Subject: bone-anchored leg for above-knee amputees

Hello,

We run clinics for people who have lost a leg above the knee and cannot bear a socket. We need a complete right leg that is anchored in the thigh bone: implant, overload protection, microprocessor-controlled knee, shank and foot. We expect 300 legs a year.

Wearers weigh up to 100 kg. The bone takes an implant with a 22 mm outside thread, 80 mm long. The implant's mouth may sit at most 220 mm above the knee's axis. To spare the bone, the leg must let go at 15 N m of twist, and at 70 N m of bending measured 40 mm below the implant's mouth. The wearer must be able to reset it, and to take the leg off without tools.

The knee must bend at least 115 degrees and hold back 100 N m when the wearer goes down stairs or sits down. It must run 40 hours on a charge, and a flat battery must not let the wearer fall. It goes under ordinary trousers, so keep the knee under 85 mm wide. The complete leg with implant and shoe should weigh 3.35 kg. It is worn outdoors, in rain and from -10 to 40 degrees C.

Our fitters use standard four-sided pyramids with four set screws, 34 mm tube, and the four-hole face with M6 on a 36 mm square. The foot must fit a size 42 trainer. Our test house will clamp the tube and press on the forefoot with 4,130 N, 160 mm ahead of the tube's axis.

We aim at a works cost of 7,000 euros a leg. Our maker has turning, milling, grinding and sheet metal in house, and suppliers for laminates, castings, forgings, mouldings, printing, springs and electronics.

Regards

# The design

**What the leg must carry, and where it must give way**

The test load sets the lower leg: 4,130 N x 0.160 m = 661 N m at the ankle. The upper end has the opposite task, because it must open before the bone is hurt. The knee lies between them and has to absorb 100 N m. I therefore make the foot and shank stiff and strong, and put both overload releases between knee and implant.

**A brake at the knee, not a motor**

A motor that holds the knee draws current at every step. At a mean of only 5 W, 40 hours needs 200 Wh, which is about a kilogram of cells. An oil damper turns the same work into heat, and only its throttles need power. The wearer's hip swings the leg.

The damper stands inside the shin. Its rod pushes on a pin 28 mm from the knee axis. At 20 degrees of bending the lever is 27.6 mm, so 100 N m makes 3.6 kN, or 95 bar in a 22 mm bore. At 80 degrees the lever has shrunk to 15.5 mm and the pressure is 170 bar. A relief valve opens at 220 bar, which is 8.4 kN. The barrel's wall is 3 mm, but 2 mm beside the spool bores, where it bears at most about 22 MPa x 11 / 2 = 121 MPa.

Bending and straightening each have a rotary throttle and a check valve. A bought gearmotor turns each throttle through 90 degrees at up to 400 degrees a second, with 0.02 N m rated and 0.05 N m peak. The spool's ports oppose each other, so oil pressure does not push it sideways and the motor has mainly friction to overcome. That friction is still to be measured. A spring-loaded reservoir takes up the rod's volume.

The cylinder is milled from 7075 bar, and its barrel and spool bores are honed. The spools are ground, because they seal metal on metal. The head turns on a 12 mm case-hardened shaft in two needle bearings. Polyurethane pads end its travel both ways.

**Two releases that the wearer can reset**

A shear pin would be simpler, but it leaves the wearer on the ground with a leg in two parts. I use spring-loaded noses in notches, which snap back.

- Twist: two plungers press outward with 280 N into a notched ring, on 47 degree flanks at 20.5 mm radius. With friction that is 2 x 280 x 0.0205 x tan 53 = 15 N m.
- Bending: the lower body hangs on a hinge 44 mm behind the post. A plunger with 520 N of disc springs sits on a 45 degree cam, 77 mm from the hinge. That is 40 N m, or about 50 with friction of 0.1. In a fall on the bent knee, 435 N at the knee axis opens it (50 / 0.115 m) and makes 70 N m at the post's head.

Shims set both on a gauge. Noses, ring and clamp body are hardened steel, and the cam is hardened on the front plate. Housing, bracket and lower body are milled from 7075.

**Holding on to the bone**

The post has a 19 mm square head in a square socket, so shape carries twist and bending. A friction clamp would depend on how hard the wearer tightens it. A collar turned by hand presses four jaws on the flats to take up the play, and two and a half turns open it. The post is of soft titanium with a 17 mm shank. It yields at about 130 N m (473 mm3 x 275 MPa), before the grade 5 fixture does.

**A foot that moves without a metal leaf spring**

The ball of the foot should sink by about 20 mm under a 1.2 kN step. A 54 mm wide aluminium leaf, 140 mm long, would have to be 5.6 mm thick for that, and would bear 600 MPa against a yield of 503. A carbon leaf would do it and weigh less, but lay-up and curing work against the cost aim. I choose a stiff 7075 keel that rocks on a 12 mm pin between two bought polyurethane buffers. A step makes 168 N m, which is 3.4 kN at 50 mm below the pin. At an estimated 500 N/mm the buffer yields 6.7 mm and the ball sinks 19 mm. At 10 degrees toes up and 14 down a solid peg lands on the keel.

**Shank and alignment**

The knee's frame could be a carbon shell cured on a bladder. Again cost decides: a sand casting in A356, with 3.4 mm walls and machined seats, takes far less handwork. It weighs more. Two M5 screws draw its slit foot shut round the tube, which goes in 42 mm.

At 661 N m the 34 x 2 mm tube of 7075 bears 435 MPa in bending (1,520 mm3) and 21 in compression, against 503. The ankle receiver's bonded spigot bears 493 MPa (1,342 mm3), so it is tempered stainless steel, which yields at 850. The pyramids and receivers above the knee are titanium grade 5. Two pyramids there, 102 mm apart and each tilting 7 degrees, let the fitter shift the leg by 12 mm as well as tilt it.

**Electronics in the calf**

A 1,200 mAh cell, the main board and the charging socket lie in a moulded case behind the damper. No wire crosses the knee: a magnet turns with the head, and a sensor board on the frame reads it. A strain gauge inside the shin tells when the toe is loaded. The damper's leads have slack for its 12 degrees of rocking, and all three leads are potted where they enter the case. No two plugs on the main board are alike. On a flat cell the controller sets damped bending and free straightening, and the gearing keeps that setting. A capacitor supplies the last movement if the cell is cut off.

Carrier, cover and axis caps are moulded. The kneecap and motor hood are printed, which saves two moulds.

**Building and servicing**

The damper is built, filled under vacuum and fitted with its motors on the bench. It then goes into the frame from above, followed by head, shaft and electronics. The connector is stacked and shimmed by itself. Foot, tube, knee and connector meet at the pyramids and the tube clamp, so each can be exchanged alone. Two screws open the rear cover; the cell lies under the main board, which has four more.

**Check against the brief**

The changes named here are not yet in the model that follows. Those to both releases, the damper, the double adapter and the cell, the trial on stairs and the calculations and tests below hold up delivery; the mass waits for your answer.

- Twist release, 15 N m: met without other load. Under 50 N m of bending the bearing adds an estimated 4 N m, so there it is missed. A rolling bearing must replace the bronze one; its size and height have to be worked out.
- Bending release, 70 N m: met in a fall with no weight along the post. With weight it is missed, since each 1 kN adds 44 N m about the hinge. With 1 kN, a pure moment opens it at 94 N m, but a force at the knee would have to reach 817 N and make 162 N m at the implant's mouth, so the post bends first. The release also opens only toward bending. This is the design's main weakness. The hinge must move onto the post's axis, 40 mm below the implant's mouth, where weight has no lever, and open at 70 N m; the post's head is in the way there, so it becomes two stub pins beside the collar. Its springs, its width within 85 mm, and a guard for the other directions have to be worked out.
- Reset by the wearer, and removal without tools: met in the model, by noses that snap back and a collar that opens in two and a half turns by hand. The effort of both is still to be measured. The pins beside the collar must leave room for a hand to turn it.
- Implant's mouth above the knee, 220 mm: 198 mm in the model. With the damper's pin, rod eye and pyramid thread above one another, the head grows by 22 + 9 + 13 - 19 = 25 mm, so the double adapter must shrink from 102 to 80 mm. That leaves 19 mm for the rolling bearing and the new hinge, and gives the fitter 10 mm of shift instead of 12.
- Bending, 115 degrees: 130 degrees in the model. It is 118 when the fitter sets 12 degrees of flexion and fits the thickest stop. The changed head and connector must still clear the calf at 115.
- Knee, 100 N m: the damper holds it to 80 degrees, but how hot long stairs make the oil has to be worked out. A pure moment of that size opens the bending release, even with 1 kN along the post (94 N m), so the leg as a whole misses it in that case. With 1 kN and the thigh leaning 20 degrees, the moved hinge would see 100 - 158 x sin 20 = 46 N m, but at 11 degrees it would see 70 and open; a harnessed trial on stairs must show that the thigh leans further than that whenever the knee brakes so hard. The relief valve limits it to 88 N m at 90 degrees, where one that opens at 200 bar would leave 80, and near 109 degrees the damper hardly brakes. Missed in deep sitting. The damper's pin must move round the head until the damper is shortest at 140 degrees, which leaves 13.6 mm of lever at 115: 8.4 kN x 13.6 mm = 114 N m. The head grows, and the lower pivot must drop to make room for 11 mm more stroke.
- 40 hours: 1,200 mAh / 29 mA = 41 hours from a new, warm cell, to be tested. Aged to 80 percent it gives 33, which misses. The cell must grow to at least 40 x 29 / 0.8 = 1,450 mAh, plus what a test at -10 degrees C shows that cold takes, or the mean current must fall.
- Flat battery: provided for, to be tested.
- Width, 85 mm: met, 73.6 mm over the caps.
- Mass, 3.35 kg: missed. I estimate 3.8 kg before the changes above, because frame and keel are metal. Will that do, or shall we cost a carbon frame and keel?
- Rain and temperature: gasket, potting and reservoir are meant for them, to be tested. I claim no sealing class.
- Standard faces, 22 x 80 mm implant and size 42 trainer: met. The foot is 267 mm long, and a size 42 last 280 mm.
- Wearer of 100 kg and 4,130 N: to be tested. The keel's leaf bears about 400 MPa by beam formula, and more at its corners, against 503. The tube bears 435 + 21 = 456 MPa, and more at the clamp's edge. Both peaks must be calculated first, and leaf or tube wall thickened if they pass yield. With the tube clamped, the test does not load the cast frame; its strength and fatigue under the wearer need their own calculation.
- 7,000 euros: not costed; that needs quotes for 300 legs a year. The cast frame, metal keel, printed covers and bought springs, valves and seals serve it.

design.py (build123d, millimetres) builds the pieces and their assembly, and ends with product, the parts list, where each made piece names the folder of its shop programs. Its other words: bodies: what moves as one, the first standing still; joins: how the copies of a body hold; joints: a tree, each at 0 in the pose drawn; after: joints that move first; holds_by: the pair that keeps a setting, or hand, or load; lifts_off: kept on by its weight, or free to be pulled out; lifted: off the floor for this move; stops: copies that meet at the end of a range; loops: pins that close a linkage; followers: pushed along until they touch; springs: their two ends; order: each copy with the way it comes from, and how far; show: about six seconds of the product at work; stands: false if it is held, hung or bolted down; comes_out: pulls right out; along: threaded on before the wire is fixed; bends: pressed aside as the other moves; limbs: a latch, tab or flap that bends as part of its piece; carries: the load of its use; yearly: how many are made in a year; spec: the ratings, loads, sizes and flows of such a product; turn: leaves its place by turning; drives: what moves each axis; tools: tool points with their payload; harnesses: wires and cables with their ends, holds and runs, cut to length; tolerances: datums, sizes and fits that matter, by piece. Part 1 of 4:

FILE: design.py
"""Bone-anchored above-knee leg: implant, overload connector, microprocessor knee with oil damper, tube and single-axis foot."""
import functools
import math
from dataclasses import dataclass

from build123d import *


# Forward is -y, the wearer's other leg is toward +x.
X, Y, Z = Vector(1, 0, 0), Vector(0, 1, 0), Vector(0, 0, 1)
SIDES = (1, -1)
QUARTERS = (0, 90, 180, 270)
ON_BASE = (Align.CENTER, Align.CENTER, Align.MIN)
COARSE = {2: 0.4, 3: 0.5, 4: 0.7, 5: 0.8, 6: 1, 8: 1.25}
FINE = 1  # pitch of caps, studs and rod ends
TEMPERED = 34  # HRC of the stainless pieces that carry the leg and have threads
POINT = 0.3  # height of a drill's point, in diameters


@dataclass
class Holes:
    """Like holes that start at the points and run along one way."""
    kind: str  # drill (pointed), flat (flat floor), ream, bore or tap
    d: float
    depth: float
    along: Vector
    points: list
    through: bool = False
    sink: float = 0  # diameter of a 90 degree countersink or lead-in
    fine: float = 0

    @property
    def pitch(self):
        return self.fine or COARSE[self.d]

    @property
    def pilot_depth(self):
        return self.depth + 2 * self.pitch


def sin(degrees):
    return math.sin(math.radians(degrees))


def cos(degrees):
    return math.cos(math.radians(degrees))


def tan(degrees):
    return math.tan(math.radians(degrees))


def leg(hypotenuse, other):
    return math.sqrt(hypotenuse ** 2 - other ** 2)


# ---------------------------------------------------------------- axes
KNEE_Y, KNEE_Z = -13, 531
PIVOT_Z = 345  # lower damper pivot, over the tube's axis
ANKLE_Z = 126  # centre of the ankle dome
THIGH_LEAN, TOE_OUT = 15, 5.5
KNEE_BENT, KNEE_RANGE = 17, 130  # straight is the line from ankle to knee
CRANK_Y, CRANK_Z = 26, 10  # damper pin in the head; the damper is shortest past sitting, at 109 degrees
POST_Y = 5  # pyramids and post stand behind the knee axis
KNEE_DOME_Z, TOP_DOME_Z = 3, 105
HINGE_Y, HINGE_Z = 44, 115  # bending release
RELEASE_ANGLE = 60

KNEE = Pos(0, KNEE_Y, KNEE_Z) * Rot(-THIGH_LEAN, 0, 0)
THIGH = KNEE * Pos(0, POST_Y, 0)
FOOT = Rot(0, 0, -TOE_OUT)


def damper_line(lean):
    return (Pos(0, KNEE_Y, KNEE_Z - PIVOT_Z) * Rot(-lean, 0, 0) * Pos(0, CRANK_Y, CRANK_Z)).position


DAMPER_LENGTH = damper_line(THIGH_LEAN).length
DAMPER_LONGEST = damper_line(THIGH_LEAN - KNEE_BENT).length
DAMPER_SHORTEST = math.hypot(KNEE_Y, KNEE_Z - PIVOT_Z) - math.hypot(CRANK_Y, CRANK_Z)
DAMPER = Pos(0, 0, PIVOT_Z) * Rot(-damper_line(THIGH_LEAN).get_angle(Z), 0, 0)

# ---------------------------------------------------------------- standard prosthetic pyramid and receiver, about the dome's centre
DOME_R, NECK_R = 25, 9.5
PYRAMID_ROOT, PYRAMID_TOP, PYRAMID_HALF, PYRAMID_ANGLE = 23.3, 34.2, 5.75, 14
PYRAMID_TILT, PYRAMID_FILLET = 7, 2.8  # the fillet leaves a neck of 13 mm
LOCK_SCREW = 5  # length of the M4 set screw that locks a screwed pyramid
RIM_R, SOCKET_R, RIM_Z = 19.5, 13.5, 19
SEAT_R = leg(DOME_R, RIM_Z)
GRIP_Z, GRIP_SCREW = 30.2, 14  # where the four M8 set screws bear, and their length
GRIP_R = PYRAMID_HALF + (GRIP_Z - PYRAMID_ROOT) * tan(PYRAMID_ANGLE)
GRIPS = [Rot(0, 0, a) * Pos(GRIP_R, 0, GRIP_Z) * Rot(0, 90 + PYRAMID_ANGLE, 0) * Pos(0, 0, GRIP_SCREW) for a in QUARTERS]
RECEIVER = [(SOCKET_R, 34), (SOCKET_R, leg(DOME_R, SOCKET_R)), (SEAT_R, RIM_Z, DOME_R), (18, RIM_Z), (RIM_R, 22), (RIM_R, 32.5)]


def dome(base_r):
    return [(base_r, leg(DOME_R, base_r)), (NECK_R, leg(DOME_R, NECK_R), -DOME_R), (NECK_R, PYRAMID_TOP - 1), (NECK_R - 1, PYRAMID_TOP), (0, PYRAMID_TOP)]


def grip_holes(place):
    return [Holes("tap", 8, 9.5, -Plane(place * g).z_dir, [tuple((place * g * Pos(0, 0, -0.5)).position)], through=True) for g in GRIPS]


ADAPTER_SPAN, WAIST_R, RIM_FLAT = TOP_DOME_Z - KNEE_DOME_Z, 15, 17.5
UPPER_END = Pos(0, 0, ADAPTER_SPAN) * Rot(180, 0, 0)
ADAPTER = [(12.5, 35.5), *RECEIVER, (WAIST_R, 37), (WAIST_R, ADAPTER_SPAN - 37), (RIM_R, ADAPTER_SPAN - 32.5), (RIM_R, ADAPTER_SPAN - 22),
           (18, ADAPTER_SPAN - RIM_Z), (SEAT_R, ADAPTER_SPAN - RIM_Z), (SOCKET_R, ADAPTER_SPAN - leg(DOME_R, SOCKET_R), DOME_R),
           (SOCKET_R, ADAPTER_SPAN - 34), (12.5, ADAPTER_SPAN - 35.5)]
ADAPTER_HOLES = grip_holes(Location()) + grip_holes(UPPER_END)

# ---------------------------------------------------------------- standard 34 mm tube and its clamp
TUBE_R, TUBE_WALL, TUBE_BOTTOM, TUBE_TOP = 17, 2, 167, 313
FRAME_BOTTOM, FRAME_TOP = 271, 549
TUBE_IN, TUBE_SEAT = TUBE_R - TUBE_WALL, TUBE_BOTTOM - ANKLE_Z
TUBE_LENGTH, INSERTED = TUBE_TOP - TUBE_BOTTOM, TUBE_TOP - FRAME_BOTTOM
TUBE = [(TUBE_IN, 0), (TUBE_R, 0), (TUBE_R, TUBE_LENGTH - 0.6), (TUBE_R - 0.6, TUBE_LENGTH), (TUBE_IN, TUBE_LENGTH)]
SPIGOT, SPIGOT_BORE = 30, (12.5, 13.7)  # bonded into the tube; its bore widens toward its end
ANKLE_NECK = [RECEIVER[-1], (17.5, 34.5), (17.5, 37), (18.5, 38)]
ANKLE_RECEIVER = [(SPIGOT_BORE[0], TUBE_SEAT), (SPIGOT_BORE[0], 35.5), *RECEIVER, *ANKLE_NECK[1:], (18.5, TUBE_SEAT - 0.5), (18, TUBE_SEAT), (TUBE_IN - 0.05, TUBE_SEAT),
                  (TUBE_IN - 0.05, TUBE_SEAT + SPIGOT - 1), (TUBE_IN - 0.5, TUBE_SEAT + SPIGOT), (SPIGOT_BORE[1], TUBE_SEAT + SPIGOT)]
ANKLE_HOLES = grip_holes(Location())
# The frame's foot is slit behind, and two cross screws at 5 N m draw it shut round the tube
CLAMP_BORE, SLIT_WIDTH, SLIT_LENGTH = 2 * TUBE_R + 0.04, 2.4, 34
SLIT_RELIEF = (20, 8)  # length and width of the round-ended cross slot in which the slit ends
CLAMP_Y, CLAMP_SEAT_X, CLAMP_SCREWS_Z = 21.2, 7, (281, 292)
CLAMP_PAD, CLAMP_PAD_Z = (22, 20), (274.5, 299)  # width, depth and ends of the pad that they pass through
CORE_R = TUBE_IN - 0.2

# ---------------------------------------------------------------- frame
# Rows: height, half width, front, back, widest line, fullness in front and behind.
FRAME_ROWS = [(261, 21, -23, 21, 0, 2.1, 2.1), (289, 23.5, -27, 24, 0, 2.2, 2.3), (317, 26, -30, 29.5, 0, 2.4, 2.6),
              (345, 29, -34, 38, 3, 2.5, 3), (373, 31.5, -38, 46, 5, 2.6, 3.3), (401, 34.5, -40, 51, 7, 2.7, 4.2),
              (429, 36, -42, 53, 7, 2.7, 4.8), (457, 35, -44, 51, 3, 2.7, 3.7), (485, 32.5, -46, 45, -5, 2.7, 3.4),
              (513, 31, -50, 38, -12, 2.7, 3), (541, 31, -51, 36, -13, 2.7, 3), (569, 30.5, -50, 36, -13, 2.7, 3)]
FRAME_WALL, RIM_BLEND = 3.4, 3
EAR_R = FRAME_TOP - KNEE_Z
HOLLOW_OF_KNEE = [(KNEE_Y + EAR_R, KNEE_Z), (3, 518), (-1, 503), (6, 482), (24, 458), (35, 440), (37, 426)]  # the cast edge keeps 4 mm from the connector
BRIDGE_Z = 405  # the connector sinks between the walls, and clears the bridge until 3 degrees past the bending stop
CHEEK_IN, CHEEK_OUT, CHEEK_R = 25, 31.3, 15
SENSOR_PAD_WIDTH, SENSOR_PAD_DROP = 16, 36
LEDGE_Y, LEDGE_Z, LEDGE_HEIGHT = KNEE_Y - 17.5, KNEE_Z - 10.3, 5.2  # its milled pad carries the straightening bumpers
BUMPER_D, BUMPER_HEIGHT, BUMPER_SUNK, BUMPER_PAD = 10, 6, 3.5, 13
BUMPER = [(0, -BUMPER_SUNK), (BUMPER_D / 2 - 0.3, -BUMPER_SUNK), (BUMPER_D / 2 + 0.2, 0.8 - BUMPER_SUNK), (BUMPER_D / 2 + 0.2, -1.2),
          (BUMPER_D / 2 - 1.2, BUMPER_HEIGHT - BUMPER_SUNK), (0, BUMPER_HEIGHT - BUMPER_SUNK)]
BUMPERS = [(s * 7.5, KNEE_Y - 24, LEDGE_Z) for s in SIDES]
STOP_Y, STOP_Z = KNEE_Y - 28.3, KNEE_Z - 27.5  # seat of the bending stop
# Flexion that is set at the two upper pyramids brings the connector nearer to the calf. The fitter then changes the stop, with its spacer and screw,
# for one that ends bending as many degrees sooner
STOPS, SET_FLEXION = {0: 3, 4: 5, 8: 7, 12: 9}, 0  # thickness for so many degrees; the pyramids stand centred
STOP_WIDTH, STOP_HEIGHT, STOP_THICK, SPACER_D = 30, 10, STOPS[SET_FLEXION], 4.5
PIVOT_BOSS_X, PIVOT_BOSS_R, PIVOT_HEAD_X, PIN_D = 11.15, 8.5, 26.5, 10
PIVOT_FLARE = [(PIVOT_BOSS_R, 19), (11.3, 23.5, 5), (21, 28.5)]  # each boss blends into the wall, and so leaves metal behind the screw head's recess
PILLAR_WIDTH = 14  # leads the damper's force from each pivot boss down onto the tube clamp
SHAFT_D = 12
CAP_R, CAP_TIP, CAP_TIP_R, CAP_HEIGHT, CAP_FALL, CAP_WALL = 14, 20, 3, 5.5, 5, 1.3
CAP_PEGS, PEG_D, PEG_LENGTH = (-12, 9.3), 2.5, 3
# The electronics lie in the calf on a sloping plane; its z points backward
BAY_SLOPE = 10
BAY = Plane((0, 15.3, 357), x_dir=-X, z_dir=(0, cos(BAY_SLOPE), -sin(BAY_SLOPE)))
WINDOW_HALF, HATCH_FLOOR = 20, 5
WINDOW = [(s * x, y, 5) for s in SIDES for x, y in [(7, -37.5), (WINDOW_HALF, -28), (WINDOW_HALF, 40), (9, 50)][::s]]
LUGS = [(0, -32.5, 12.5), (0, 45, 21)]  # seats of the two cover screws
LUG_WIDTH, LUG_REACH, LUG_THICK = 12, 3.8, 7
# A strain gauge on a smoothed pad inside the shin gives the ankle's moment, and so tells when the toe is loaded
GAUGE, GAUGE_SIZE = Plane((0, -28.3, 335), x_dir=-X, z_dir=(0, cos(8), sin(8))), (9, 13, 1.5)
FRAME_HOLES = [Holes("ream", SHAFT_D, 2 * CHEEK_OUT, -X, [(CHEEK_OUT, KNEE_Y, KNEE_Z)], through=True, sink=SHAFT_D + 1),
               *[Holes("drill", PEG_D, PEG_LENGTH + 0.5, -s * X, [(s * CHEEK_OUT, KNEE_Y + y, KNEE_Z) for y in CAP_PEGS]) for s in SIDES],
               *[Holes("flat", 14.5, 4, -s * X, [(s * (PIVOT_HEAD_X + 4), 0, PIVOT_Z)]) for s in SIDES],
               Holes("ream", PIN_D, 2 * PIVOT_HEAD_X, -X, [(PIVOT_HEAD_X, 0, PIVOT_Z)], through=True, sink=PIN_D + 0.8),
               Holes("flat", BUMPER_D, BUMPER_SUNK, -Z, BUMPERS),
               Holes("tap", 3, 4, -Y, [(0, STOP_Y, STOP_Z)]),
               Holes("bore", CLAMP_BORE, INSERTED, Z, [(0, 0, FRAME_BOTTOM)], sink=CLAMP_BORE + 1.2),
               Holes("flat", 9, 14, -X, [(CLAMP_SEAT_X + 14, CLAMP_Y, z) for z in CLAMP_SCREWS_Z]),
               Holes("flat", 5.3, CLAMP_SEAT_X, -X, [(CLAMP_SEAT_X, CLAMP_Y, z) for z in CLAMP_SCREWS_Z]),
               Holes("tap", 5, 16, -X, [(0, CLAMP_Y, z) for z in CLAMP_SCREWS_Z], through=True)]
LUG_HOLES = [Holes("tap", 3, LUG_THICK, -BAY.z_dir, [tuple(BAY.from_local_coords(p))], through=True) for p in LUGS]

# ---------------------------------------------------------------- electronics, in the bay's plane
CELL_SIZE = (34, 42, 8)  # with its protection circuit
CELL_SWELL, TAPE = 1, 0.1  # room for it to swell by an eighth; the tape under it and that of the capacitor
TRAY_LENGTH, TRAY_WALL, TRAY_RIM, TRAY_SHELF = 53, 1.2, 1.9, 14.3
TAB_WIDTH, TAB_THICK, TRAY_BOSS, CASE_DRAFT = 14, 1.5, 4.6, 0.6
TRAY_FILLET, STEP_FILLET, TRAY_ROUND = 0.6, 1, 2  # the corners round the cell, the one under the shelf, and their outsides
BOARD_WIDTH, BOARD_LENGTH, BOARD_THICK, BOARD_CORNER = 35, 52, 1.2, 2
BOARD_SCREWS, BOARD_HOLE = [(s * 14, t * 23.6) for s in SIDES for t in SIDES], 2.4
BOARD_NOTCH, HOLD_UP_SIZE = (9, 2), (20, 20, 0.4)  # place and radius of the way for the cell's leads; a flat capacitor under the board
TRAY_HEIGHT = TRAY_WALL + CELL_SIZE[2] + CELL_SWELL + HOLD_UP_SIZE[2] + 2 * TAPE
JACK_Y, JACK_Z = 34.5, LUGS[1][2] + TAB_THICK
COVER_WALL, COVER_GAP, COVER_SCREW_RISE = 2, 0.3, 5
# Carrier and cover are mouldings that make a closed case. A closed-cell gasket, squeezed by a third, lies on its rim, which rises from tab to tab.
# The leads are potted in their holes.
RIM_SLOPE, GASKET_THICK, GASKET_GAP = 7.2, 1.5, 1
RIM = Plane(Pos(0, LUGS[0][1] + LUG_REACH, LUGS[0][2] + TAB_THICK) * Rot(RIM_SLOPE, 0, 0))
ENTRIES = {name: (Vector(s * (WINDOW_HALF - COVER_GAP - TRAY_RIM / 2), y, TRAY_HEIGHT + 3.1), Vector(-s * cos(40), 0, sin(40)), d)
           for name, s, y, d in (("damper", -1, 6.5, 3.8), ("gauge", -1, -4, 1.9), ("sensor", 1, 12, 1.7))}
ENTRY_HOLES = [Holes("drill", d, 6, along, [tuple(point - along * 3)], through=True) for point, along, d in ENTRIES.values()]
FLAP_Z, FLAP_ANCHOR, FLAP_WIDTH, FLAP_THICK, PORT_D = 26.2, -9, 12, 1.5, 9
FLAP_TAB, NAIL_SCOOP = (9, 5, 0.8), (13, 7, 1)  # reach, width and thickness of the tab; reach, width and depth of the scoop under it
SHAKER = Pos(0, TRAY_LENGTH / 2, TRAY_SHELF) * Rot(CASE_DRAFT, 0, 0) * Pos(12.4, 6.5)  # on the shelf
JACK_BRACKET = (JACK_Y - 5, 1.2, 4)  # its tip, and the thickness and depth of its two gussets
BEEPER, VENT_Z, VENT_D, SOUND_HOLE = (11.7, -15.2), 20.8, 6, 3  # a waterproof membrane lets the sound out
SENSOR_SIZE, SENSOR_DROP = (13, 18, 1), 25

# ---------------------------------------------------------------- knee head, about the knee axis
HEAD_HALF, HEAD_TOP, HUB_R = 19.5, 19, 14
LOBE_Y, LOBE_Z, LOBE_R, LOBE_RECESS = 30.5, 5.5, 11, (14, 1)
JOURNAL_R, JOURNAL_X, NEEDLE_D, NEEDLE_LENGTH = 11, 24, 16, 14
NEEDLE_SEAT = NEEDLE_D - 0.03  # 16 R6, the seat of a drawn cup to DIN 618 in light alloy
NOSE_HALF, NOSE_Y, NOSE_BOTTOM, NOSE_TOP = 12, -27, -7, 12
FORK_HALF, FORK_Y, PIN_LENGTH, PIN_LOCK_X = 7.1, 16, 36, 13
SPOT_FACE_D, SPOT_FACE_Y = 6.35, 39  # the hole of the pin's lock screw starts square on the round lobe
# The pyramid's stud is screwed home at 65 N m. Its 20 kN keep the flange seated to 115 N m; the thread is timed to the flats, and a set screw locks it
STUD_D, STUD_LENGTH, STUD_RELIEF, STUD_LOCK_Z = 16, 11, 1.6, 13.8
MAGNET_R, MAGNET_WIDTH, MAGNET_FLAT = 15, 4, 10
MAGNET_TURN = THIGH_LEAN - KNEE_BENT + KNEE_RANGE / 2  # a flat keys the poles square to the sensor in the middle of the range
KNEECAP_SCREWS = [(s * 6, NOSE_Y, 2) for s in SIDES]
KNEECAP_BACK, KNEECAP_STEP = -15.5, [(21.5, 20), (26.5, 20), (25.5, 21), (22.5, 21)]
KNEECAP_ROWS = [(z, half, front, 30, 0, 2.7, 2.7) for z, half, front in ((-3, 26, -32), (2, 26, -32.5), (8, 26, -32.5), (14, 25.5, -32), (18, 24, -29.5), (20, 21, -25))]
HEAD_HOLES = [Holes("drill", SHAFT_D + 0.5, 2 * JOURNAL_X, -X, [(JOURNAL_X, 0, 0)], through=True),
              *[Holes("bore", NEEDLE_SEAT, NEEDLE_LENGTH + 0.5, -s * X, [(s * JOURNAL_X, 0, 0)], sink=NEEDLE_D + 0.8) for s in SIDES],
              Holes("ream", PIN_D, 2 * HEAD_HALF, -X, [(HEAD_HALF - LOBE_RECESS[1], CRANK_Y, CRANK_Z)], through=True, sink=PIN_D + 1),
              Holes("tap", STUD_D, STUD_LENGTH + 1.5, -Z, [(0, POST_Y, HEAD_TOP)], sink=STUD_D + 0.6, fine=FINE),
              Holes("tap", 4, HEAD_HALF - STUD_D / 2 + 1, -X, [(HEAD_HALF, POST_Y, STUD_LOCK_Z)], through=True),
              Holes("tap", 4, SPOT_FACE_Y - CRANK_Y - 3, -Y, [(PIN_LOCK_X, SPOT_FACE_Y, CRANK_Z)], through=True),
              Holes("tap", 3, 6, Y, KNEECAP_SCREWS)]
STUD_TOP = HEAD_TOP - KNEE_DOME_Z
STUD_END, STUD_R, STUD_CORE_R = STUD_TOP - STUD_LENGTH, STUD_D / 2, STUD_D / 2 - 0.7
KNEE_PYRAMID = [(0, STUD_END), (STUD_CORE_R, STUD_END), (STUD_R, STUD_END + 0.7), (STUD_R, STUD_TOP - STUD_RELIEF), (STUD_CORE_R, STUD_TOP - STUD_RELIEF), (STUD_CORE_R, STUD_TOP),
                (18.5, STUD_TOP), *dome(18.5)]


def axle(r, half):
    return [(0, -half), (r - 0.6, -half), (r, 1 - half), (r, half - 1), (r - 0.6, half), (0, half)]


SHAFT_HALF, SHAFT_R = CHEEK_OUT - 0.05, SHAFT_D / 2 - 0.005
MAIN_SHAFT = axle(SHAFT_R, SHAFT_HALF)
SHAFT_HOLES = [Holes("tap", 5, 10.5, -s * Z, [(0, 0, s * SHAFT_HALF)], sink=5.6) for s in SIDES]
THRUST_THICK = CHEEK_IN - JOURNAL_X - 0.1
THRUST_WASHER = [(SHAFT_D / 2 + 0.1, 0), (JOURNAL_R, 0), (JOURNAL_R, THRUST_THICK), (SHAFT_D / 2 + 0.1, THRUST_THICK)]
BUSH_D, BUSH_LENGTH, BUSH_FLANGE = 12, 5.5, 1
BUSH_BORE_R = PIN_D / 2 + 0.035  # pressing in takes half of the play
BUSH = [(BUSH_BORE_R, -BUSH_LENGTH), (BUSH_D / 2 - 0.2, -BUSH_LENGTH), (BUSH_D / 2 + 0.02, 0.5 - BUSH_LENGTH), (BUSH_D / 2 + 0.02, 0), (7.5, 0), (7.5, BUSH_FLANGE),
        (PIN_D / 2 + 0.3, BUSH_FLANGE), (BUSH_BORE_R, BUSH_FLANGE - 0.3)]
TRUNNION_HALF = 10
PIN_HEAD, PILOT, PIVOT_THREAD, KEY_AF, KEY_DEPTH = 3, 3, 8, 4, 3.5
PIVOT_NIP = 0.03  # each screw's head draws its boss in so far before the screw seats on the pin
PIVOT_HALF, PIVOT_R = PIVOT_HEAD_X - PILOT - PIVOT_NIP, PIN_D / 2 - 0.005  # one hardened pin through both bosses, which are reamed in line
PIVOT_PIN = axle(PIVOT_R, PIVOT_HALF)
PIVOT_HOLES = [Holes("tap", 6, PIVOT_THREAD + 1.5, -s * Z, [(0, 0, s * PIVOT_HALF)], sink=6.6) for s in SIDES]
PIVOT_SCREW = [(0, -PILOT - PIVOT_THREAD), (2.3, -PILOT - PIVOT_THREAD), (3, 0.7 - PILOT - PIVOT_THREAD), (3, -PILOT - 1.5), (2.3, -PILOT - 1.5), (2.3, -PILOT),
               (PIN_D / 2 - 0.1, -PILOT), (PIN_D / 2 - 0.1, 0), (7, 0), (7, PIN_HEAD - 0.7), (6.3, PIN_HEAD), (0, PIN_HEAD)]

# ---------------------------------------------------------------- damper, from its lower pivot upward
# Bending drives oil from under the piston through the lower throttle into the gallery, and on through the upper check valve;
# straightening drives it through the upper throttle and the lower check valve. The gallery is open to the reservoir.
# 100 N m makes 95 bar in the 22 mm bore at 20 degrees of bending, and 170 bar at 80. The relief valve opens at 220 bar, which is 88 N m at 90 degrees.
# The reservoir's spring keeps 4 to 7 bar, which refills the bore in a fast swing and helps the leg to straighten.
# Round 109 degrees the damper hardly brakes, and beyond that the two throttles change roles.
BORE_D, BARREL_R, ROD_D = 22, 14, 10
BARREL_BOTTOM, BARREL_TOP, BORE_FLOOR = 14, 135, 59.5
TANK_D, TANK_R, TANK_TOP = 20, 13, 51
BLOCK_SIDE, BLOCK_BACK, BLOCK_BOTTOM, BLOCK_TOP = -12, 28, 42, 126
CROWN_SIDE, CROWN_Z = -6, 117  # the block narrows at its top, to stay inside the frame's edge
SPOOL_Y, SPOOL_D, GALLERY_Y, PORT, INLET_D, INLET_X = 16.5, 7, 21, 2.5, 2.1, -4.5
THROTTLES_Z, CHECK_Z, TANK_PORT_Z = (61, 111.5), 119.5, 49.5
FLOOR_VALVES = [(s * 4.5, 0, TANK_TOP) for s in SIDES]  # lower check valve and relief valve
CHECK_D, CHECK_LENGTH, CHECK_Y, PLUG_LENGTH, EXPANDED = 5.5, 7.3, 12, 3.5, 0.1
SPOOL_HEAD_R, SPOOL_FLAT, SPOOL_SUNK, HOME_PIN = 6, 3.6, 2.1, (1.5, 5)  # the head's flat meets a pin at both ends of its turn, where the encoder is zeroed
HOME_OFFSET = SPOOL_FLAT + HOME_PIN[0] / 2
HOME_PINS = [(BARREL_R, SPOOL_Y + HOME_OFFSET, z - HOME_OFFSET) for z in THROTTLES_Z]
FILLER = (BLOCK_SIDE, 19.5, 88)
MOTOR_D, MOTOR_LENGTH, MOTOR_EAR, MOTOR_FLANGE = 15, 12, 10, 1
HOOD_BOTTOM, HOOD_FRONT, HOOD_BACK, HOOD_HEIGHT, HOOD_WALL = 47, 0.5, 25.5, 13.6, 1.2
HOOD_SCREWS = [(BARREL_R, 19, z) for z in (83, 93.5)]
HOOD_NOTCH, HOOD_EXIT, THERMISTOR, MOTOR_LEADS_X = 4, (BARREL_R + 2, 7.5), (BARREL_R, 9, 97), (21, 17.5)
GUIDE_THREAD, CAP_THREAD, GUIDE_DEPTH = 24, 22, 13.5
BORE_MOUTH, TANK_MOUTH = BARREL_TOP - 9, BARREL_BOTTOM + 11  # behind the threads, with lead-ins for the seals
INLETS, TANK_PORT = [(INLET_X, BLOCK_BACK, z) for z in THROTTLES_Z], (0, BLOCK_BACK, TANK_PORT_Z)
CYLINDER_HOLES = [Holes("tap", GUIDE_THREAD, 7, -Z, [(0, 0, BARREL_TOP)], fine=FINE),
                  Holes("bore", BORE_D, BORE_MOUTH - BORE_FLOOR, -Z, [(0, 0, BORE_MOUTH)], sink=BORE_D + 0.9),
                  Holes("tap", CAP_THREAD, 9, Z, [(0, 0, BARREL_BOTTOM)], fine=FINE),
                  Holes("bore", TANK_D, TANK_TOP - TANK_MOUTH, Z, [(0, 0, TANK_MOUTH)], sink=TANK_D + 0.9),
                  Holes("drill", 4, 43, -Z, [(0, GALLERY_Y, BLOCK_TOP)]),
                  Holes("tap", 5, 10, X, [FILLER]),
                  Holes("ream", CHECK_D, BLOCK_BACK - CHECK_Y, -Y, [(0, BLOCK_BACK, CHECK_Z)]),
                  Holes("ream", CHECK_D, CHECK_LENGTH, Z, FLOOR_VALVES),
                  Holes("drill", 4, BORE_FLOOR - TANK_TOP, Z, FLOOR_VALVES, through=True),
                  Holes("flat", 4, PLUG_LENGTH, -Y, [*INLETS, TANK_PORT]),
                  Holes("drill", INLET_D, BLOCK_BACK - 9, -Y, INLETS),
                  Holes("drill", PORT, BLOCK_BACK - 9, -Y, [(0, BLOCK_BACK, CHECK_Z), TANK_PORT]),
                  Holes("drill", HOME_PIN[0] + 0.1, HOME_PIN[1], -X, HOME_PINS),
                  Holes("flat", 2 * SPOOL_HEAD_R + 0.2, SPOOL_SUNK, -X, [(BARREL_R, SPOOL_Y, z) for z in THROTTLES_Z]),
                  Holes("ream", SPOOL_D, BARREL_R - SPOOL_SUNK - BLOCK_SIDE, -X, [(BARREL_R - SPOOL_SUNK, SPOOL_Y, z) for z in THROTTLES_Z], through=True, sink=SPOOL_D + 0.8),
                  Holes("tap", 2, 5, -X, [(BARREL_R, SPOOL_Y, z + s * MOTOR_EAR) for z in THROTTLES_Z for s in SIDES] + HOOD_SCREWS)]
GALLERY_FROM_BELOW = [Holes("drill", 4, 43, Z, [(0, GALLERY_Y, BLOCK_BOTTOM)])]


def groove(r, root_r, middle, width):
    """Four corners of a seal groove, for a profile that runs upward; a negative width for one that runs downward."""
    return [(r, middle - width / 2), (root_r, middle - width / 2), (root_r, middle + width / 2), (r, middle + width / 2)]


# A throttle is a vane between two scoops, open at 0. Its lands close the ports by 55 degrees, which is the range for the swing. From there a V-notch
# in each land meters the stance: under 60 N m the knee yields by 100 degrees a second at 63, by 50 at 73 and by 15 at 80, and from 87 it is locked.
# The motor comes to each setting from the open side, which takes up the backlash. A hole through the vane feeds a like port
# behind the other land, so that the pressure has no side force. The seals stand at the gallery's pressure, squeezed by an eighth.
# The lands seal metal on metal: each spool is ground to h5 and its bore honed to H5.
SPOOL_R, SPOOL_ROOT, SPOOL_SEALS_Z, BLADE, BLADE_DEPTH, BLADE_SLOT = SPOOL_D / 2 - 0.004, 2.63, (-8.7, 6.5), 1.6, 1.8, 5.6
VANE_THICK, SCOOP_R, BLADE_PLAY = 2.8, 4.763 / 2, 0.1
METER_ANGLE, METER_AT, METER_ROOT = 60, 52, 3  # each notch: its V, its place round the spool, and its root's distance from the axis
SPOOL = [(0, -11.5), (SPOOL_R - 0.4, -11.5), (SPOOL_R, -10.8), *groove(SPOOL_R, SPOOL_ROOT, SPOOL_SEALS_Z[0], 1.5), *groove(SPOOL_R, 3, 0.5, 5),
         *groove(SPOOL_R, SPOOL_ROOT, SPOOL_SEALS_Z[1], 1.5), (SPOOL_R, BARREL_R - 2.05), (SPOOL_HEAD_R, BARREL_R - 2.05), (SPOOL_HEAD_R, BARREL_R - 0.05), (0, BARREL_R - 0.05)]
SPOOL_HOLES = [Holes("drill", PORT, SPOOL_D, -Y, [(0, SPOOL_D / 2, 0)], through=True), Holes("drill", 1.6, SPOOL_D, -X, [(SPOOL_D / 2, 0, INLET_X)], through=True)]
# From the oil outward the rod passes a lined bush, a lip seal and a wiper: outside diameter and length of each.
GUIDE_BUSH, ROD_SEAL, WIPER = (12, 8), (15, 3.6), (14, 2.5)
GUIDE_R, GUIDE_BORE_R, GUIDE_FLANGE, GUIDE_SEAL_Z, ROD_SEAL_Z = BORE_D / 2 - 0.03, ROD_D / 2 + 0.1, 3, -11.2, -2.5
ROD_GUIDE = [(GUIDE_BORE_R, GUIDE_BUSH[1] - GUIDE_DEPTH), (GUIDE_BUSH[0] / 2, GUIDE_BUSH[1] - GUIDE_DEPTH), (GUIDE_BUSH[0] / 2, 0.5 - GUIDE_DEPTH), (GUIDE_BUSH[0] / 2 + 0.4, -GUIDE_DEPTH),
             (GUIDE_R - 0.4, -GUIDE_DEPTH), (GUIDE_R, 0.5 - GUIDE_DEPTH), *groove(GUIDE_R, 9.8, GUIDE_SEAL_Z, 2),
             (GUIDE_R, -6.8), (GUIDE_THREAD / 2 - 0.6, -6.8), (GUIDE_THREAD / 2, -6.2), (GUIDE_THREAD / 2, -1.5), (11.2, -1.5), (11.2, 0), (BARREL_R - 0.2, 0),
             (BARREL_R - 0.2, GUIDE_FLANGE - 1), (BARREL_R - 1.2, GUIDE_FLANGE), (WIPER[0] / 2, GUIDE_FLANGE), (WIPER[0] / 2, GUIDE_FLANGE - WIPER[1]),
             (GUIDE_BORE_R, GUIDE_FLANGE - WIPER[1]), *groove(GUIDE_BORE_R, ROD_SEAL[0] / 2, ROD_SEAL_Z, -ROD_SEAL[1] - 0.4)]
GUIDE_HOLES = [Holes("drill", 2.5, 2, -Z, [(s * 9.5, 0, GUIDE_FLANGE) for s in SIDES])]  # for a pin spanner
PISTON_R, PISTON_HEIGHT, PISTON_HIGHEST, ROD_THREAD = BORE_D / 2 - 0.04, 9.5, 110, 8
# The piston's seal is a glide ring of bronze-filled PTFE that an O-ring presses outward, in a groove to ISO 7425-1.
SEAL_GROOVE, GLIDE_RING = (14.5, 3.2), (1.6, 3)  # diameter and width; thickness and width
PISTON = [(0, -PISTON_HEIGHT), (PISTON_R - 0.5, -PISTON_HEIGHT), (PISTON_R, 0.8 - PISTON_HEIGHT), *groove(PISTON_R, SEAL_GROOVE[0] / 2, -PISTON_HEIGHT / 2, SEAL_GROOVE[1]),
          (PISTON_R, -0.8), (PISTON_R - 0.5, 0), (0, 0)]
PISTON_HOLES = [Holes("tap", ROD_THREAD, PISTON_HEIGHT, -Z, [(0, 0, 0)], through=True, fine=FINE)]
EYE_R, EYE_HALF, EYE_DROP, EYE_THREAD = 8.7, 6, 19.5, 10.5
EYE_HOLES = [Holes("ream", BUSH_D, 2 * EYE_HALF, -X, [(EYE_HALF, 0, 0)], through=True, sink=BUSH_D + 0.8),
             Holes("tap", ROD_THREAD, EYE_THREAD, Z, [(0, 0, -EYE_DROP)], fine=FINE)]
ROD_LENGTH, ROD_END = DAMPER_LONGEST - EYE_DROP - PISTON_HIGHEST, PISTON_HEIGHT
ROD_R = ROD_D / 2 - 0.02  # its chrome takes half of the play
ROD_TIP = [(0, -ROD_END), (3.3, -ROD_END), (ROD_THREAD / 2, 0.7 - ROD_END), (ROD_THREAD / 2, -1.5), (3.3, -1.5), (3.3, 0), (ROD_D / 2 - 0.3, 0), (ROD_R, 1)]
PISTON_ROD = [*ROD_TIP, *[(r, ROD_LENGTH - z) for r, z in ROD_TIP[::-1]]]
ROD_Z = DAMPER_LENGTH - EYE_DROP - ROD_LENGTH
# Beside the rod's volume, the reservoir takes the oil's growth from -20 to 100 degrees C.
FLOAT_R, FLOAT_HEIGHT, FLOAT_CROWN, FLOAT_HIGHEST = TANK_D / 2 - 0.1, 9, 5, 46  # the acetal has room to swell in hot oil
FLOAT_RATIO = (ROD_D / TANK_D) ** 2
FLOAT_Z = FLOAT_HIGHEST - (DAMPER_LONGEST - DAMPER_LENGTH) * FLOAT_RATIO
SPRING_SEAT, SPRING_D, SPRING_WIRE, SPRING_FREE, SPRING_ROOM = 7.5, 17, 2.2, 43.6, 17.5
FLOAT = [(0, -FLOAT_CROWN), (SPRING_ROOM / 2, -FLOAT_CROWN), (SPRING_ROOM / 2, -FLOAT_HEIGHT), (FLOAT_R - 0.4, -FLOAT_HEIGHT), (FLOAT_R, 0.4 - FLOAT_HEIGHT), *groove(FLOAT_R, 8.75, -3, 2), (FLOAT_R, -0.6), (FLOAT_R - 0.4, 0), (0, 0)]
SPRING_FITTED = FLOAT_Z - FLOAT_CROWN - SPRING_SEAT
# The cap is turned until its pivot lies square to the valve block, and the lock nut keeps it there.
CAP_END, CAP_TOP, TRUNNION_TOP, NUT_R, NUT_AF, NUT_THICK = -9.5, BARREL_BOTTOM + 7.5, 8, 13.5, 25, 3.5
BOTTOM_CAP = [(0, CAP_END), (9, CAP_END), (10.8, CAP_END + 1.8), (10.8, 9.5), (CAP_THREAD / 2, 9.7), (CAP_THREAD / 2, CAP_TOP - 0.7), (10.3, CAP_TOP),
              (SPRING_ROOM / 2, CAP_TOP), (SPRING_ROOM / 2, SPRING_SEAT), (0, SPRING_SEAT)]
BOTTOM_CAP_HOLES = [Holes("ream", BUSH_D, 2 * TRUNNION_HALF, -X, [(TRUNNION_HALF, 0, 0)], through=True, sink=BUSH_D + 0.8),
                    Holes("drill", 2, SPRING_SEAT - CAP_END, Z, [(0, 0, CAP_END)], through=True)]  # vents the spring's room, round the pin
LOCK_NUT = [(CAP_THREAD / 2, 0), (NUT_R, 0), (NUT_R, NUT_THICK - 0.5), (TANK_R, NUT_THICK), (CAP_THREAD / 2, NUT_THICK)]

# ---------------------------------------------------------------- connector, on the post's axis, heights from the knee axis
# Twist: 22 disc springs press with 280 N, and two noses on 47 degree flanks at 20.5 mm let go at 15 N m. Its bearing adds 4 N m under 50 N m of bending.
# Bending: 30 disc springs press with 520 N, and the nose on its 45 degree cam 77 mm from the hinge lets go at 50 N m about the hinge.
# In a fall on the bent knee that is 435 N, which makes the rated 70 N m at the post's head and 86 N m at the fixture's mouth.
# Weight along the post holds the hinge shut: with 1 kN the post bears 94 N m at the release. Both releases are set on a gauge by their shims.
FOUR_HOLE = [(s * 18, t * 18) for s in SIDES for t in SIDES]  # standard four-hole face: M6 on a 36 mm square
PLATE_SIZE, PLATE_BOTTOM, BODY_BOTTOM, BODY_TOP = 52, 93, 98, 126.5
PLATE_BACK, PLATE_FACE = TOP_DOME_Z - BODY_BOTTOM, TOP_DOME_Z - PLATE_BOTTOM
PYRAMID_PLATE = [(0, PLATE_FACE + 5), (12, PLATE_FACE + 5), (12, PLATE_BACK), (34, PLATE_BACK), (34, PLATE_FACE), (18, PLATE_FACE), *dome(18)]
PLATE_HOLES = [Holes("drill", 6.6, PLATE_FACE - PLATE_BACK, -Z, [(x, y, PLATE_FACE) for x, y in FOUR_HOLE], through=True, sink=13.44)]
CASE_HALF, CASE_IN, CASE_FRONT, CASE_JOINT, CASE_BACK = 28.5, 25.5, -41, -35, 45
CASE_BOTTOM, CHIN_Z, CHIN_Y, HOUSING_BOTTOM, HOUSING_TOP, HOUSING_BEVEL = 86, 107, -36, 130, 146, 5
HINGE_D, KNUCKLE_R, BODY_HALF, SPINE_HALF, BODY_FRONT, BASE_TOP = 8, 6.5, 25.3, 13, -29.5, 108
SIDE_WALL = [(CASE_FRONT, HOUSING_BOTTOM), (CASE_FRONT, CHIN_Z), (CHIN_Y, CASE_BOTTOM, 2), (-27, CASE_BOTTOM, 2), (-27, 103, 3.3), (33, 103, 6),
             (HINGE_Y + KNUCKLE_R, 110, 6), (HINGE_Y + KNUCKLE_R, 120, 6), (CASE_BACK + 1, HOUSING_BOTTOM)]
RECESS_LENGTH, RECESS_HEIGHT, RECESS_DEPTH = 40, 4.5, 1
BULGE_R, BULGE_HEIGHT, BULGE_FADE = 140, 1.3, 3.6  # housing and side walls swell round the twist release, and the swelling fades downward
BULGE = Pos(CASE_HALF + BULGE_HEIGHT, 0, HOUSING_BOTTOM - RECESS_HEIGHT) * Rot(0, BULGE_FADE, 0) * Pos(-BULGE_R, 0, 0)
HORN_R, HORN_ANGLE = 10.5, 20  # the lower body's horn meets a rib when the release is fully open
RIB_HALF, RIB_FRONT, RIB_BACK, RIB_Z = 8.5, 33, HINGE_Y - HORN_R * sin(RELEASE_ANGLE - HORN_ANGLE), 122.3
PLUNGER_Z, PLUNGER_R, NOSE_CENTRE, PLUNGER_TAIL, CAM_STACK, CAM_SHIMS = 113, 9, -26.5, 16, 33.7, 2.8
CAM_BUSH_D, CAM_BUSH_LENGTH = 20, 25
HOLLOW_Y, CREST_Y, CHIN_RELIEF_Y, CAM_HALF, SIDE_RIB_X = -36.5, -31, -34, 6.5, 18.5
NOSE_R = PLUNGER_R - 0.03
# The nose runs in a track that fits it as a raceway does, up a short flank and over a rounded crest
TRACK_R, TRACK_DEPTH, CREST_R, FLANK_LIFT, FLANK_LENGTH = 9.525, 0.8, 2, 0.4, 1.5
CREST_CENTRE = Vector(0, NOSE_CENTRE + FLANK_LIFT, PLUNGER_Z - FLANK_LIFT) - Vector(0, cos(45), sin(45)) * (NOSE_R + CREST_R)
TRACK_BEND = [CREST_CENTRE + Vector(0, cos(a), sin(a)) * (TRACK_R + CREST_R) for a in (45, 22.5, 0)]
TRACK_START, TRACK_END = TRACK_BEND[0] + Vector(0, -cos(45), sin(45)) * FLANK_LENGTH, Vector(0, TRACK_BEND[-1].Y, CASE_BOTTOM - 1)
RAMP_FOOT = PLUNGER_Z + NOSE_CENTRE - HOLLOW_Y - (NOSE_R - TRACK_DEPTH) * math.sqrt(2)
RAMP_CREST = RAMP_FOOT - (CREST_Y - HOLLOW_Y)
STACK_Y = NOSE_CENTRE + PLUNGER_TAIL
BULKHEAD_Y, GUIDE_HEAD_Y, GUIDE_END_Y = STACK_Y + CAM_STACK + CAM_SHIMS, 29.8, 35.9
BRACKET_SCREWS = [(s * x, y) for x, y in ((12.5, -29), (19, 27)) for s in SIDES]
FRONT_SCREW_X, SCREW_ROW_Z, SIDE_SCREWS, SIDE_BOSS = 21, 138, [(-34, 92), (-36, 123)], 6.6
# Lightening pockets in the undersides of lower body and housing: place, size and depth. The front plate is thinned over its cam
BODY_POCKET, HOUSING_POCKET, POCKET_CORNER = ((16.5, 0), (14, 24), 8), ((16, 36.5), (18, 9), 12), 4
FRONT_POCKET_Y, FRONT_POCKET = CASE_FRONT + 1.8, [(CAM_HALF, 115.5), (CAM_HALF, CHIN_Z), (17, CHIN_Z), (17, HOUSING_TOP - 2), (CAM_HALF, HOUSING_TOP - 2), (CAM_HALF, HOUSING_BOTTOM)]
RING_R, RING_IN, RING_TOP, NOTCH_R, NOTCH_AT = 26, 21, 143, 6.5, 16
RING_FLAT, FLAT_ANGLE, FLAT_FOOT = 23, 14, 4.5  # the two adjusting screws turn the ring against each other by these flats, 8 degrees each way
ADJUSTER_TIP, ADJUSTER_SEAT = (RING_FLAT + 2.4 * sin(FLAT_ANGLE)) / cos(FLAT_ANGLE), 39
TWIST_GAP, TWIST_STACK, TWIST_SHIMS, PEG_HOLE, SPRING_PEG = 13, 20, 1, 6.2, (6, 30)
TWIST_HEEL = TWIST_STACK / 2 + TWIST_SHIMS
# The clamp body's flange is an unbroken ring over the plungers, hardened and ground. It turns in MoS2 paste between a flanged bush and a pad of bronze, which bear 40 MPa
# at 100 N m; a shim under the pad is chosen for 0.02 of end play, so that the flange cannot cock against the notched ring
GLIDE_THICK, PAD_BORE, END_SHIM, TWIST_SLOT = 0.8, 22, (30, 0.3), 10.6  # the shim's bore and thickness; the height of the plungers' slot
STACK_POCKET, FLANGE_POCKET = 28, (12.4, 21, 8.2)  # length of the springs' room; place, length and width of two lightening pockets
COLLAR_R, COLLAR_BOTTOM, COLLAR_TOP, COLLAR_THREAD, COLLAR_PITCH = 29, 147, 176, 36, 1.5
COLLAR_POCKET = (23.75, 6.35, 23, 310)  # radius, width, depth and sweep of its lightening groove
COLLAR_TURNS = 2.5  # from tight to the stop
COLLAR_LIFT = COLLAR_TURNS * COLLAR_PITCH
# A ball plunger in the collar clicks into dimples round the clamp body's neck, and its nose stops the collar under the thread
DETENT_Z, DETENT_D, DETENT_LENGTH, DETENT_BALL, BODY_NECK_R, DIMPLE_D, DIMPLES = 150, 4, 12, 2.5, 15.5, 2, 24
DETENT_R = BODY_NECK_R + leg(DETENT_BALL, DIMPLE_D) / 2
POST_AF, POST_CORNER, POST_Z, POST_HEAD, POST_R, POST_LEAD, FIXTURE_Z = 19, 4.6, 153, 18, 8.5, 1.2, 198
FIXTURE_D, FIXTURE_LENGTH, FIXTURE_PITCH, FIXTURE_HOLLOW = 22, 80, 1.5, (16, 27)  # in the thigh bone
FLUTE_D, FLUTE_AT, FLUTE_LENGTH = 4.8, FIXTURE_D / 2 + 0.9, 12  # the fixture cuts its own thread
POST_SEAT, POST_TIP_R, POST_HEX, POST_HEX_LENGTH, POST_SCREW = 28, POST_R - 1, 10, 4, 90  # a locking taper that the screw draws home
BELL_MOUTH = (0.25, 2, 10)  # flare, length and radius: the fixture's mouth has no edge that frets the post
# The square socket takes twist and bending. Four jaws in closed windows take up its play, with 1.1 kN in all from 3 N m on the collar.
# A spring behind each jaw's heel opens it, and the heel keeps it out of the socket
SOCKET_AF, SOCKET_CORNER, SOCKET_TOP, SOCKET_LEAD, WELL_D, WELL_FLOOR = POST_AF + 0.12, POST_CORNER - 0.1, 175.5, 0.6, 11, 146
JAW_Z, JAW_WINDOW, JAW_SLOT, JAW_R, JAW_ANGLE = 165.5, 7, 9, 16.2, 14
JAW_FACE, JAW_WIDTH, JAW_HEIGHT = POST_AF / 2 - 0.02, JAW_SLOT - 0.12, JAW_WINDOW - 0.12

JAW_LIP, JAW_LEAD, JAW_LIP_Z = 0.6, 0.4, POST_Z + POST_HEAD - JAW_Z  # catches over the head's shoulder
JAW_HEEL_X, JAW_HEEL, JAW_STOP_X, JAW_OPEN = 14, 4, 13.7, COLLAR_LIFT * tan(JAW_ANGLE)
JAW_SPRING_D, JAW_SPRING_WIRE, JAW_SPRING_FREE, JAW_SPRING_FITTED, JAW_SPRING_Z = 2.6, 0.3, 6, 3.7, JAW_Z - 2.4
THREAD_BOTTOM, THREAD_TOP = DETENT_Z + DETENT_D / 2 + COLLAR_LIFT, JAW_Z - JAW_HEEL - 0.3
BRACKET_HOLES = [Holes("ream", HINGE_D, 2 * CASE_HALF, -X, [(CASE_HALF, HINGE_Y, HINGE_Z)], through=True, sink=HINGE_D + 0.6),
                 Holes("drill", 4.5, HOUSING_BOTTOM - BODY_TOP, Z, [(x, y, BODY_TOP) for x, y in BRACKET_SCREWS], through=True, sink=9.2),
                 *[Holes("drill", 3.4, CASE_HALF - CASE_IN, -s * X, [(s * CASE_HALF, *p) for p in SIDE_SCREWS], through=True, sink=6.72) for s in SIDES]]
HOUSING_HOLES = [Holes("tap", 4, 10, Z, [(x, y, HOUSING_BOTTOM) for x, y in BRACKET_SCREWS]),
                 Holes("tap", 4, 9.5, Y, [(s * FRONT_SCREW_X, CASE_JOINT, SCREW_ROW_Z) for s in SIDES]),
                 Holes("tap", 6, -CASE_JOINT - RING_R + 0.5, Y, [(0, CASE_JOINT, SCREW_ROW_Z)], through=True),
                 Holes("flat", 11, CASE_BACK - ADJUSTER_SEAT, -Y, [(0, CASE_BACK, SCREW_ROW_Z)]),
                 Holes("tap", 6, ADJUSTER_SEAT - RING_R + 0.5, -Y, [(0, ADJUSTER_SEAT, SCREW_ROW_Z)], through=True)]
FRONT_HOLES = [Holes("drill", 4.5, CASE_JOINT - CASE_FRONT, Y, [(s * FRONT_SCREW_X, CASE_FRONT, SCREW_ROW_Z) for s in SIDES], through=True, sink=8.96),
               Holes("drill", 6.6, CASE_JOINT - CASE_FRONT, Y, [(0, CASE_FRONT, SCREW_ROW_Z)], through=True),
               Holes("flat", 11, -ADJUSTER_SEAT - CASE_FRONT, Y, [(0, CASE_FRONT, SCREW_ROW_Z)])]
SIDE_HOLES = [Holes("tap", 3, 5.8, -s * X, [(s * CASE_IN, *p) for p in SIDE_SCREWS]) for s in SIDES]
BODY_HOLES = [Holes("tap", 6, BASE_TOP - BODY_BOTTOM, Z, [(x, y, BODY_BOTTOM) for x, y in FOUR_HOLE], through=True),
              Holes("flat", 2 * PLUNGER_R, BULKHEAD_Y - BODY_FRONT, Y, [(0, BODY_FRONT, PLUNGER_Z)]),
              Holes("bore", CAM_BUSH_D, CAM_BUSH_LENGTH, Y, [(0, BODY_FRONT, PLUNGER_Z)], sink=CAM_BUSH_D + 0.8),
              Holes("flat", 11, HINGE_Y + KNUCKLE_R - GUIDE_HEAD_Y + 0.3, -Y, [(0, HINGE_Y + KNUCKLE_R, PLUNGER_Z)]),
              Holes("drill", 8.2, GUIDE_HEAD_Y - BULKHEAD_Y, -Y, [(0, GUIDE_HEAD_Y, PLUNGER_Z)], through=True),
              Holes("ream", HINGE_D - 0.03, 2 * BODY_HALF, -X, [(BODY_HALF, HINGE_Y, HINGE_Z)], through=True, sink=HINGE_D + 0.6)]
HINGE_END = [(0, -CASE_HALF), (HINGE_D / 2 - 0.5, -CASE_HALF), (HINGE_D / 2 - 0.025, 0.5 - CASE_HALF), (HINGE_D / 2 - 0.025, -15), (HINGE_D / 2, -14)]
HINGE_SHAFT = [*HINGE_END, *[(r, -z) for r, z in HINGE_END[::-1]]]
HINGE_SHAFT_HOLES = [Holes("drill", 2.5, 3, -s * Z, [(0, 0, s * CASE_HALF)], sink=3.6) for s in SIDES]
CAM_PLUNGER = [(0, -PLUNGER_TAIL), (NOSE_R - 0.5, -PLUNGER_TAIL), (NOSE_R, 0.5 - PLUNGER_TAIL), (NOSE_R, 0), (0, NOSE_R, -NOSE_R)]
CAM_PLUNGER_HOLES = [Holes("tap", 6, 9.5, Z, [(0, 0, -PLUNGER_TAIL)])]
GUIDE_LENGTH = GUIDE_END_Y - STACK_Y
SPRING_GUIDE = [(0, -8), (2.3, -8), (3, -7.3), (3, -1.5), (2.3, -1.5), (2.3, 0), (4, 0), (4, GUIDE_HEAD_Y - STACK_Y), (5.25, GUIDE_HEAD_Y - STACK_Y),
                (5.25, GUIDE_LENGTH - 0.5), (4.75, GUIDE_LENGTH), (0, GUIDE_LENGTH)]
RING_HEIGHT, RING_PLAY = RING_TOP - HOUSING_BOTTOM, 0.15  # the housing seats on the bracket, clear of the ring
RING_FACE = RING_HEIGHT - RING_PLAY
NOTCHED_RING = [(RING_IN, 0), (RING_R - 0.03, 0), (RING_R - 0.03, RING_FACE - 0.5), (RING_R - 0.5, RING_FACE), (RING_IN + 0.5, RING_FACE), (RING_IN, RING_FACE - 0.5)]
TWIST_HOLES = [Holes("flat", 6.1, PEG_HOLE, X, [(TWIST_HEEL, 0, 0)])]
TWIST_SIZE, TWIST_HEIGHT = TWIST_GAP - 0.2, TWIST_SLOT - 0.2
TWIST_Z = HOUSING_BOTTOM + TWIST_SIZE / 2 + 0.05


def cone_r(z):
    return JAW_R - (z - JAW_Z) * tan(JAW_ANGLE)


FLANGE_R, FLANGE_TOP, LIP_R, PAD_SEAT_R = RING_IN - 0.15, RING_TOP - 0.02, COLLAR_THREAD / 2 + GLIDE_THICK, RING_IN + 0.05
SPINDLE_R = COLLAR_THREAD / 2 - 0.025  # runs in the bush, which passes over the collar's thread
CLAMP_BODY = [(0, HOUSING_BOTTOM), (FLANGE_R - 0.4, HOUSING_BOTTOM), (FLANGE_R, HOUSING_BOTTOM + 0.4), (FLANGE_R, FLANGE_TOP), (SPINDLE_R, FLANGE_TOP),
              (SPINDLE_R, HOUSING_TOP), (BODY_NECK_R, HOUSING_TOP), (BODY_NECK_R, THREAD_BOTTOM), (COLLAR_THREAD / 2, THREAD_BOTTOM),
              (COLLAR_THREAD / 2, THREAD_TOP - 0.8), (COLLAR_THREAD / 2 - 0.8, THREAD_TOP), (JAW_R - 0.5, THREAD_TOP), (JAW_R - 0.5, JAW_Z),
              (cone_r(SOCKET_TOP) - 0.5, SOCKET_TOP), (WELL_D / 2, SOCKET_TOP), (WELL_D / 2, WELL_FLOOR), (0, WELL_FLOOR)]
OUTWARD = (X, Y, -X, -Y)
JAW_SPRING_HOLES = [Holes("flat", JAW_SPRING_D + 0.2, JAW_SPRING_FITTED - JAW_HEEL_X + JAW_STOP_X, -out, [tuple(out * JAW_STOP_X + Z * JAW_SPRING_Z)]) for out in OUTWARD]
NECK_HOLES = [Holes("drill", 2.5, 2 * BODY_NECK_R, -X, [(BODY_NECK_R, 0, WELL_FLOOR + 1.4)], through=True),  # drains the socket, whose floor is shut over the springs
              *[Holes("drill", DIMPLE_D, 0.5, -out, [tuple(out * BODY_NECK_R + Z * DETENT_Z)]) for out in (Y.rotate(Axis.Z, 360 * k / DIMPLES) for k in range(DIMPLES))]]
COLLAR_THREAD_TOP = JAW_Z - 3.5
COLLAR = [(COLLAR_THREAD / 2, COLLAR_BOTTOM), (COLLAR_R - 0.6, COLLAR_BOTTOM), (COLLAR_R, COLLAR_BOTTOM + 0.6), (COLLAR_R, COLLAR_TOP - 2), (COLLAR_R - 2, COLLAR_TOP, -2),
          (cone_r(COLLAR_TOP - 0.5) + 0.5, COLLAR_TOP), (cone_r(COLLAR_TOP - 0.5), COLLAR_TOP - 0.5), (cone_r(JAW_Z - 1), JAW_Z - 1),
          (COLLAR_THREAD / 2 + 0.3, JAW_Z - 1), (COLLAR_THREAD / 2 + 0.3, COLLAR_THREAD_TOP), (COLLAR_THREAD / 2, COLLAR_THREAD_TOP)]
COLLAR_HOLES = [Holes("tap", DETENT_D, COLLAR_R - COLLAR_THREAD / 2 + 1, -Y, [(0, COLLAR_R, DETENT_Z)], through=True)]
TWIST_PAD = [(PAD_BORE / 2, 0), (RING_IN - 0.1, 0), (RING_IN - 0.1, GLIDE_THICK), (PAD_BORE / 2, GLIDE_THICK)]
SLEEVE_R, SLEEVE_TOP = COLLAR_THREAD / 2 + 0.02, HOUSING_TOP - RING_TOP
TWIST_WASHER = [(SLEEVE_R, 0.2), (SLEEVE_R + 0.2, 0), (RING_IN - 0.1, 0), (RING_IN - 0.1, GLIDE_THICK), (LIP_R - 0.02, GLIDE_THICK), (LIP_R - 0.02, SLEEVE_TOP - 0.3),
                (LIP_R - 0.3, SLEEVE_TOP), (SLEEVE_R, SLEEVE_TOP)]
POST_SHANK, POST_ROUND = FIXTURE_Z - POST_Z + POST_SEAT, 11.7
POST = [(3.2, 0), (POST_ROUND, 0), (POST_ROUND, POST_HEAD + POST_AF / 2 - POST_ROUND), (POST_R, POST_HEAD + POST_AF / 2 - POST_R), (POST_R, FIXTURE_Z - POST_Z),
        (POST_TIP_R, POST_SHANK), (5.8, POST_SHANK), (5.8, POST_SHANK + POST_HEX_LENGTH), (3.2, POST_SHANK + POST_HEX_LENGTH)]
HEX_FLOOR, BONE_THREAD, TAPER_GRIP = POST_SEAT + POST_HEX_LENGTH + 2, (FIXTURE_LENGTH - 2, 16), 0.005
FIXTURE = [(0, HEX_FLOOR), (POST_HEX / 2, HEX_FLOOR), (POST_HEX / 2, POST_SEAT + 0.5), (POST_TIP_R - TAPER_GRIP, POST_SEAT + 0.5), (POST_TIP_R - TAPER_GRIP, POST_SEAT),
           (POST_R - TAPER_GRIP - BELL_MOUTH[1] * (POST_R - POST_TIP_R) / POST_SEAT, BELL_MOUTH[1]), (POST_R + BELL_MOUTH[0], 0, -BELL_MOUTH[2]),
           (FIXTURE_D / 2 - 0.5, 0), (FIXTURE_D / 2, 0.5), (FIXTURE_D / 2, FIXTURE_LENGTH - 5), (FIXTURE_D / 2 - 1.5, FIXTURE_LENGTH),
           (FIXTURE_HOLLOW[0] / 2, FIXTURE_LENGTH), (FIXTURE_HOLLOW[0] / 2, FIXTURE_LENGTH - FIXTURE_HOLLOW[1]), (0, FIXTURE_LENGTH - FIXTURE_HOLLOW[1])]
FIXTURE_THREAD = [Holes("tap", 6, 13, Z, [(0, 0, HEX_FLOOR)])]
FIXTURE_HOLES = [Holes("drill", 2.5, FIXTURE_D, -way, [tuple(way * FIXTURE_D / 2 + Z * z)], through=True) for way, z in ((X, 56), (Y, 60), (X, 64), (Y, 68))]  # bone grows through

# ---------------------------------------------------------------- foot, inside the shoe
# No metal leaf springs as far as carbon does and lasts, so the keel rocks on an ankle pin between two buffers
# A step of 1.2 kN sinks the ball by 20 mm and the heel by 8. From 1.6 kN on the ball, a peg of the rocker lands on the keel's wall.
# The proof load of 4130 N, 160 mm before the pin, gives 470 MPa in the keel and 420 in the rocker; a step gives 135 and 120.
# Foot adapter and ankle receiver are of tempered steel that yields at 850 MPa; at the proof load neck and spigot bear 490 in bending.
FLEX_Z, FLEX_D, FLEX_BUSH, BUFFER_ARM = 111, 12, (14, 12, 20), 50  # the pin; outside diameter, length and flange of its bushes
BUFFER_D, BUFFER_BORE, BUFFER_PEG = 25, 10.5, 10.7
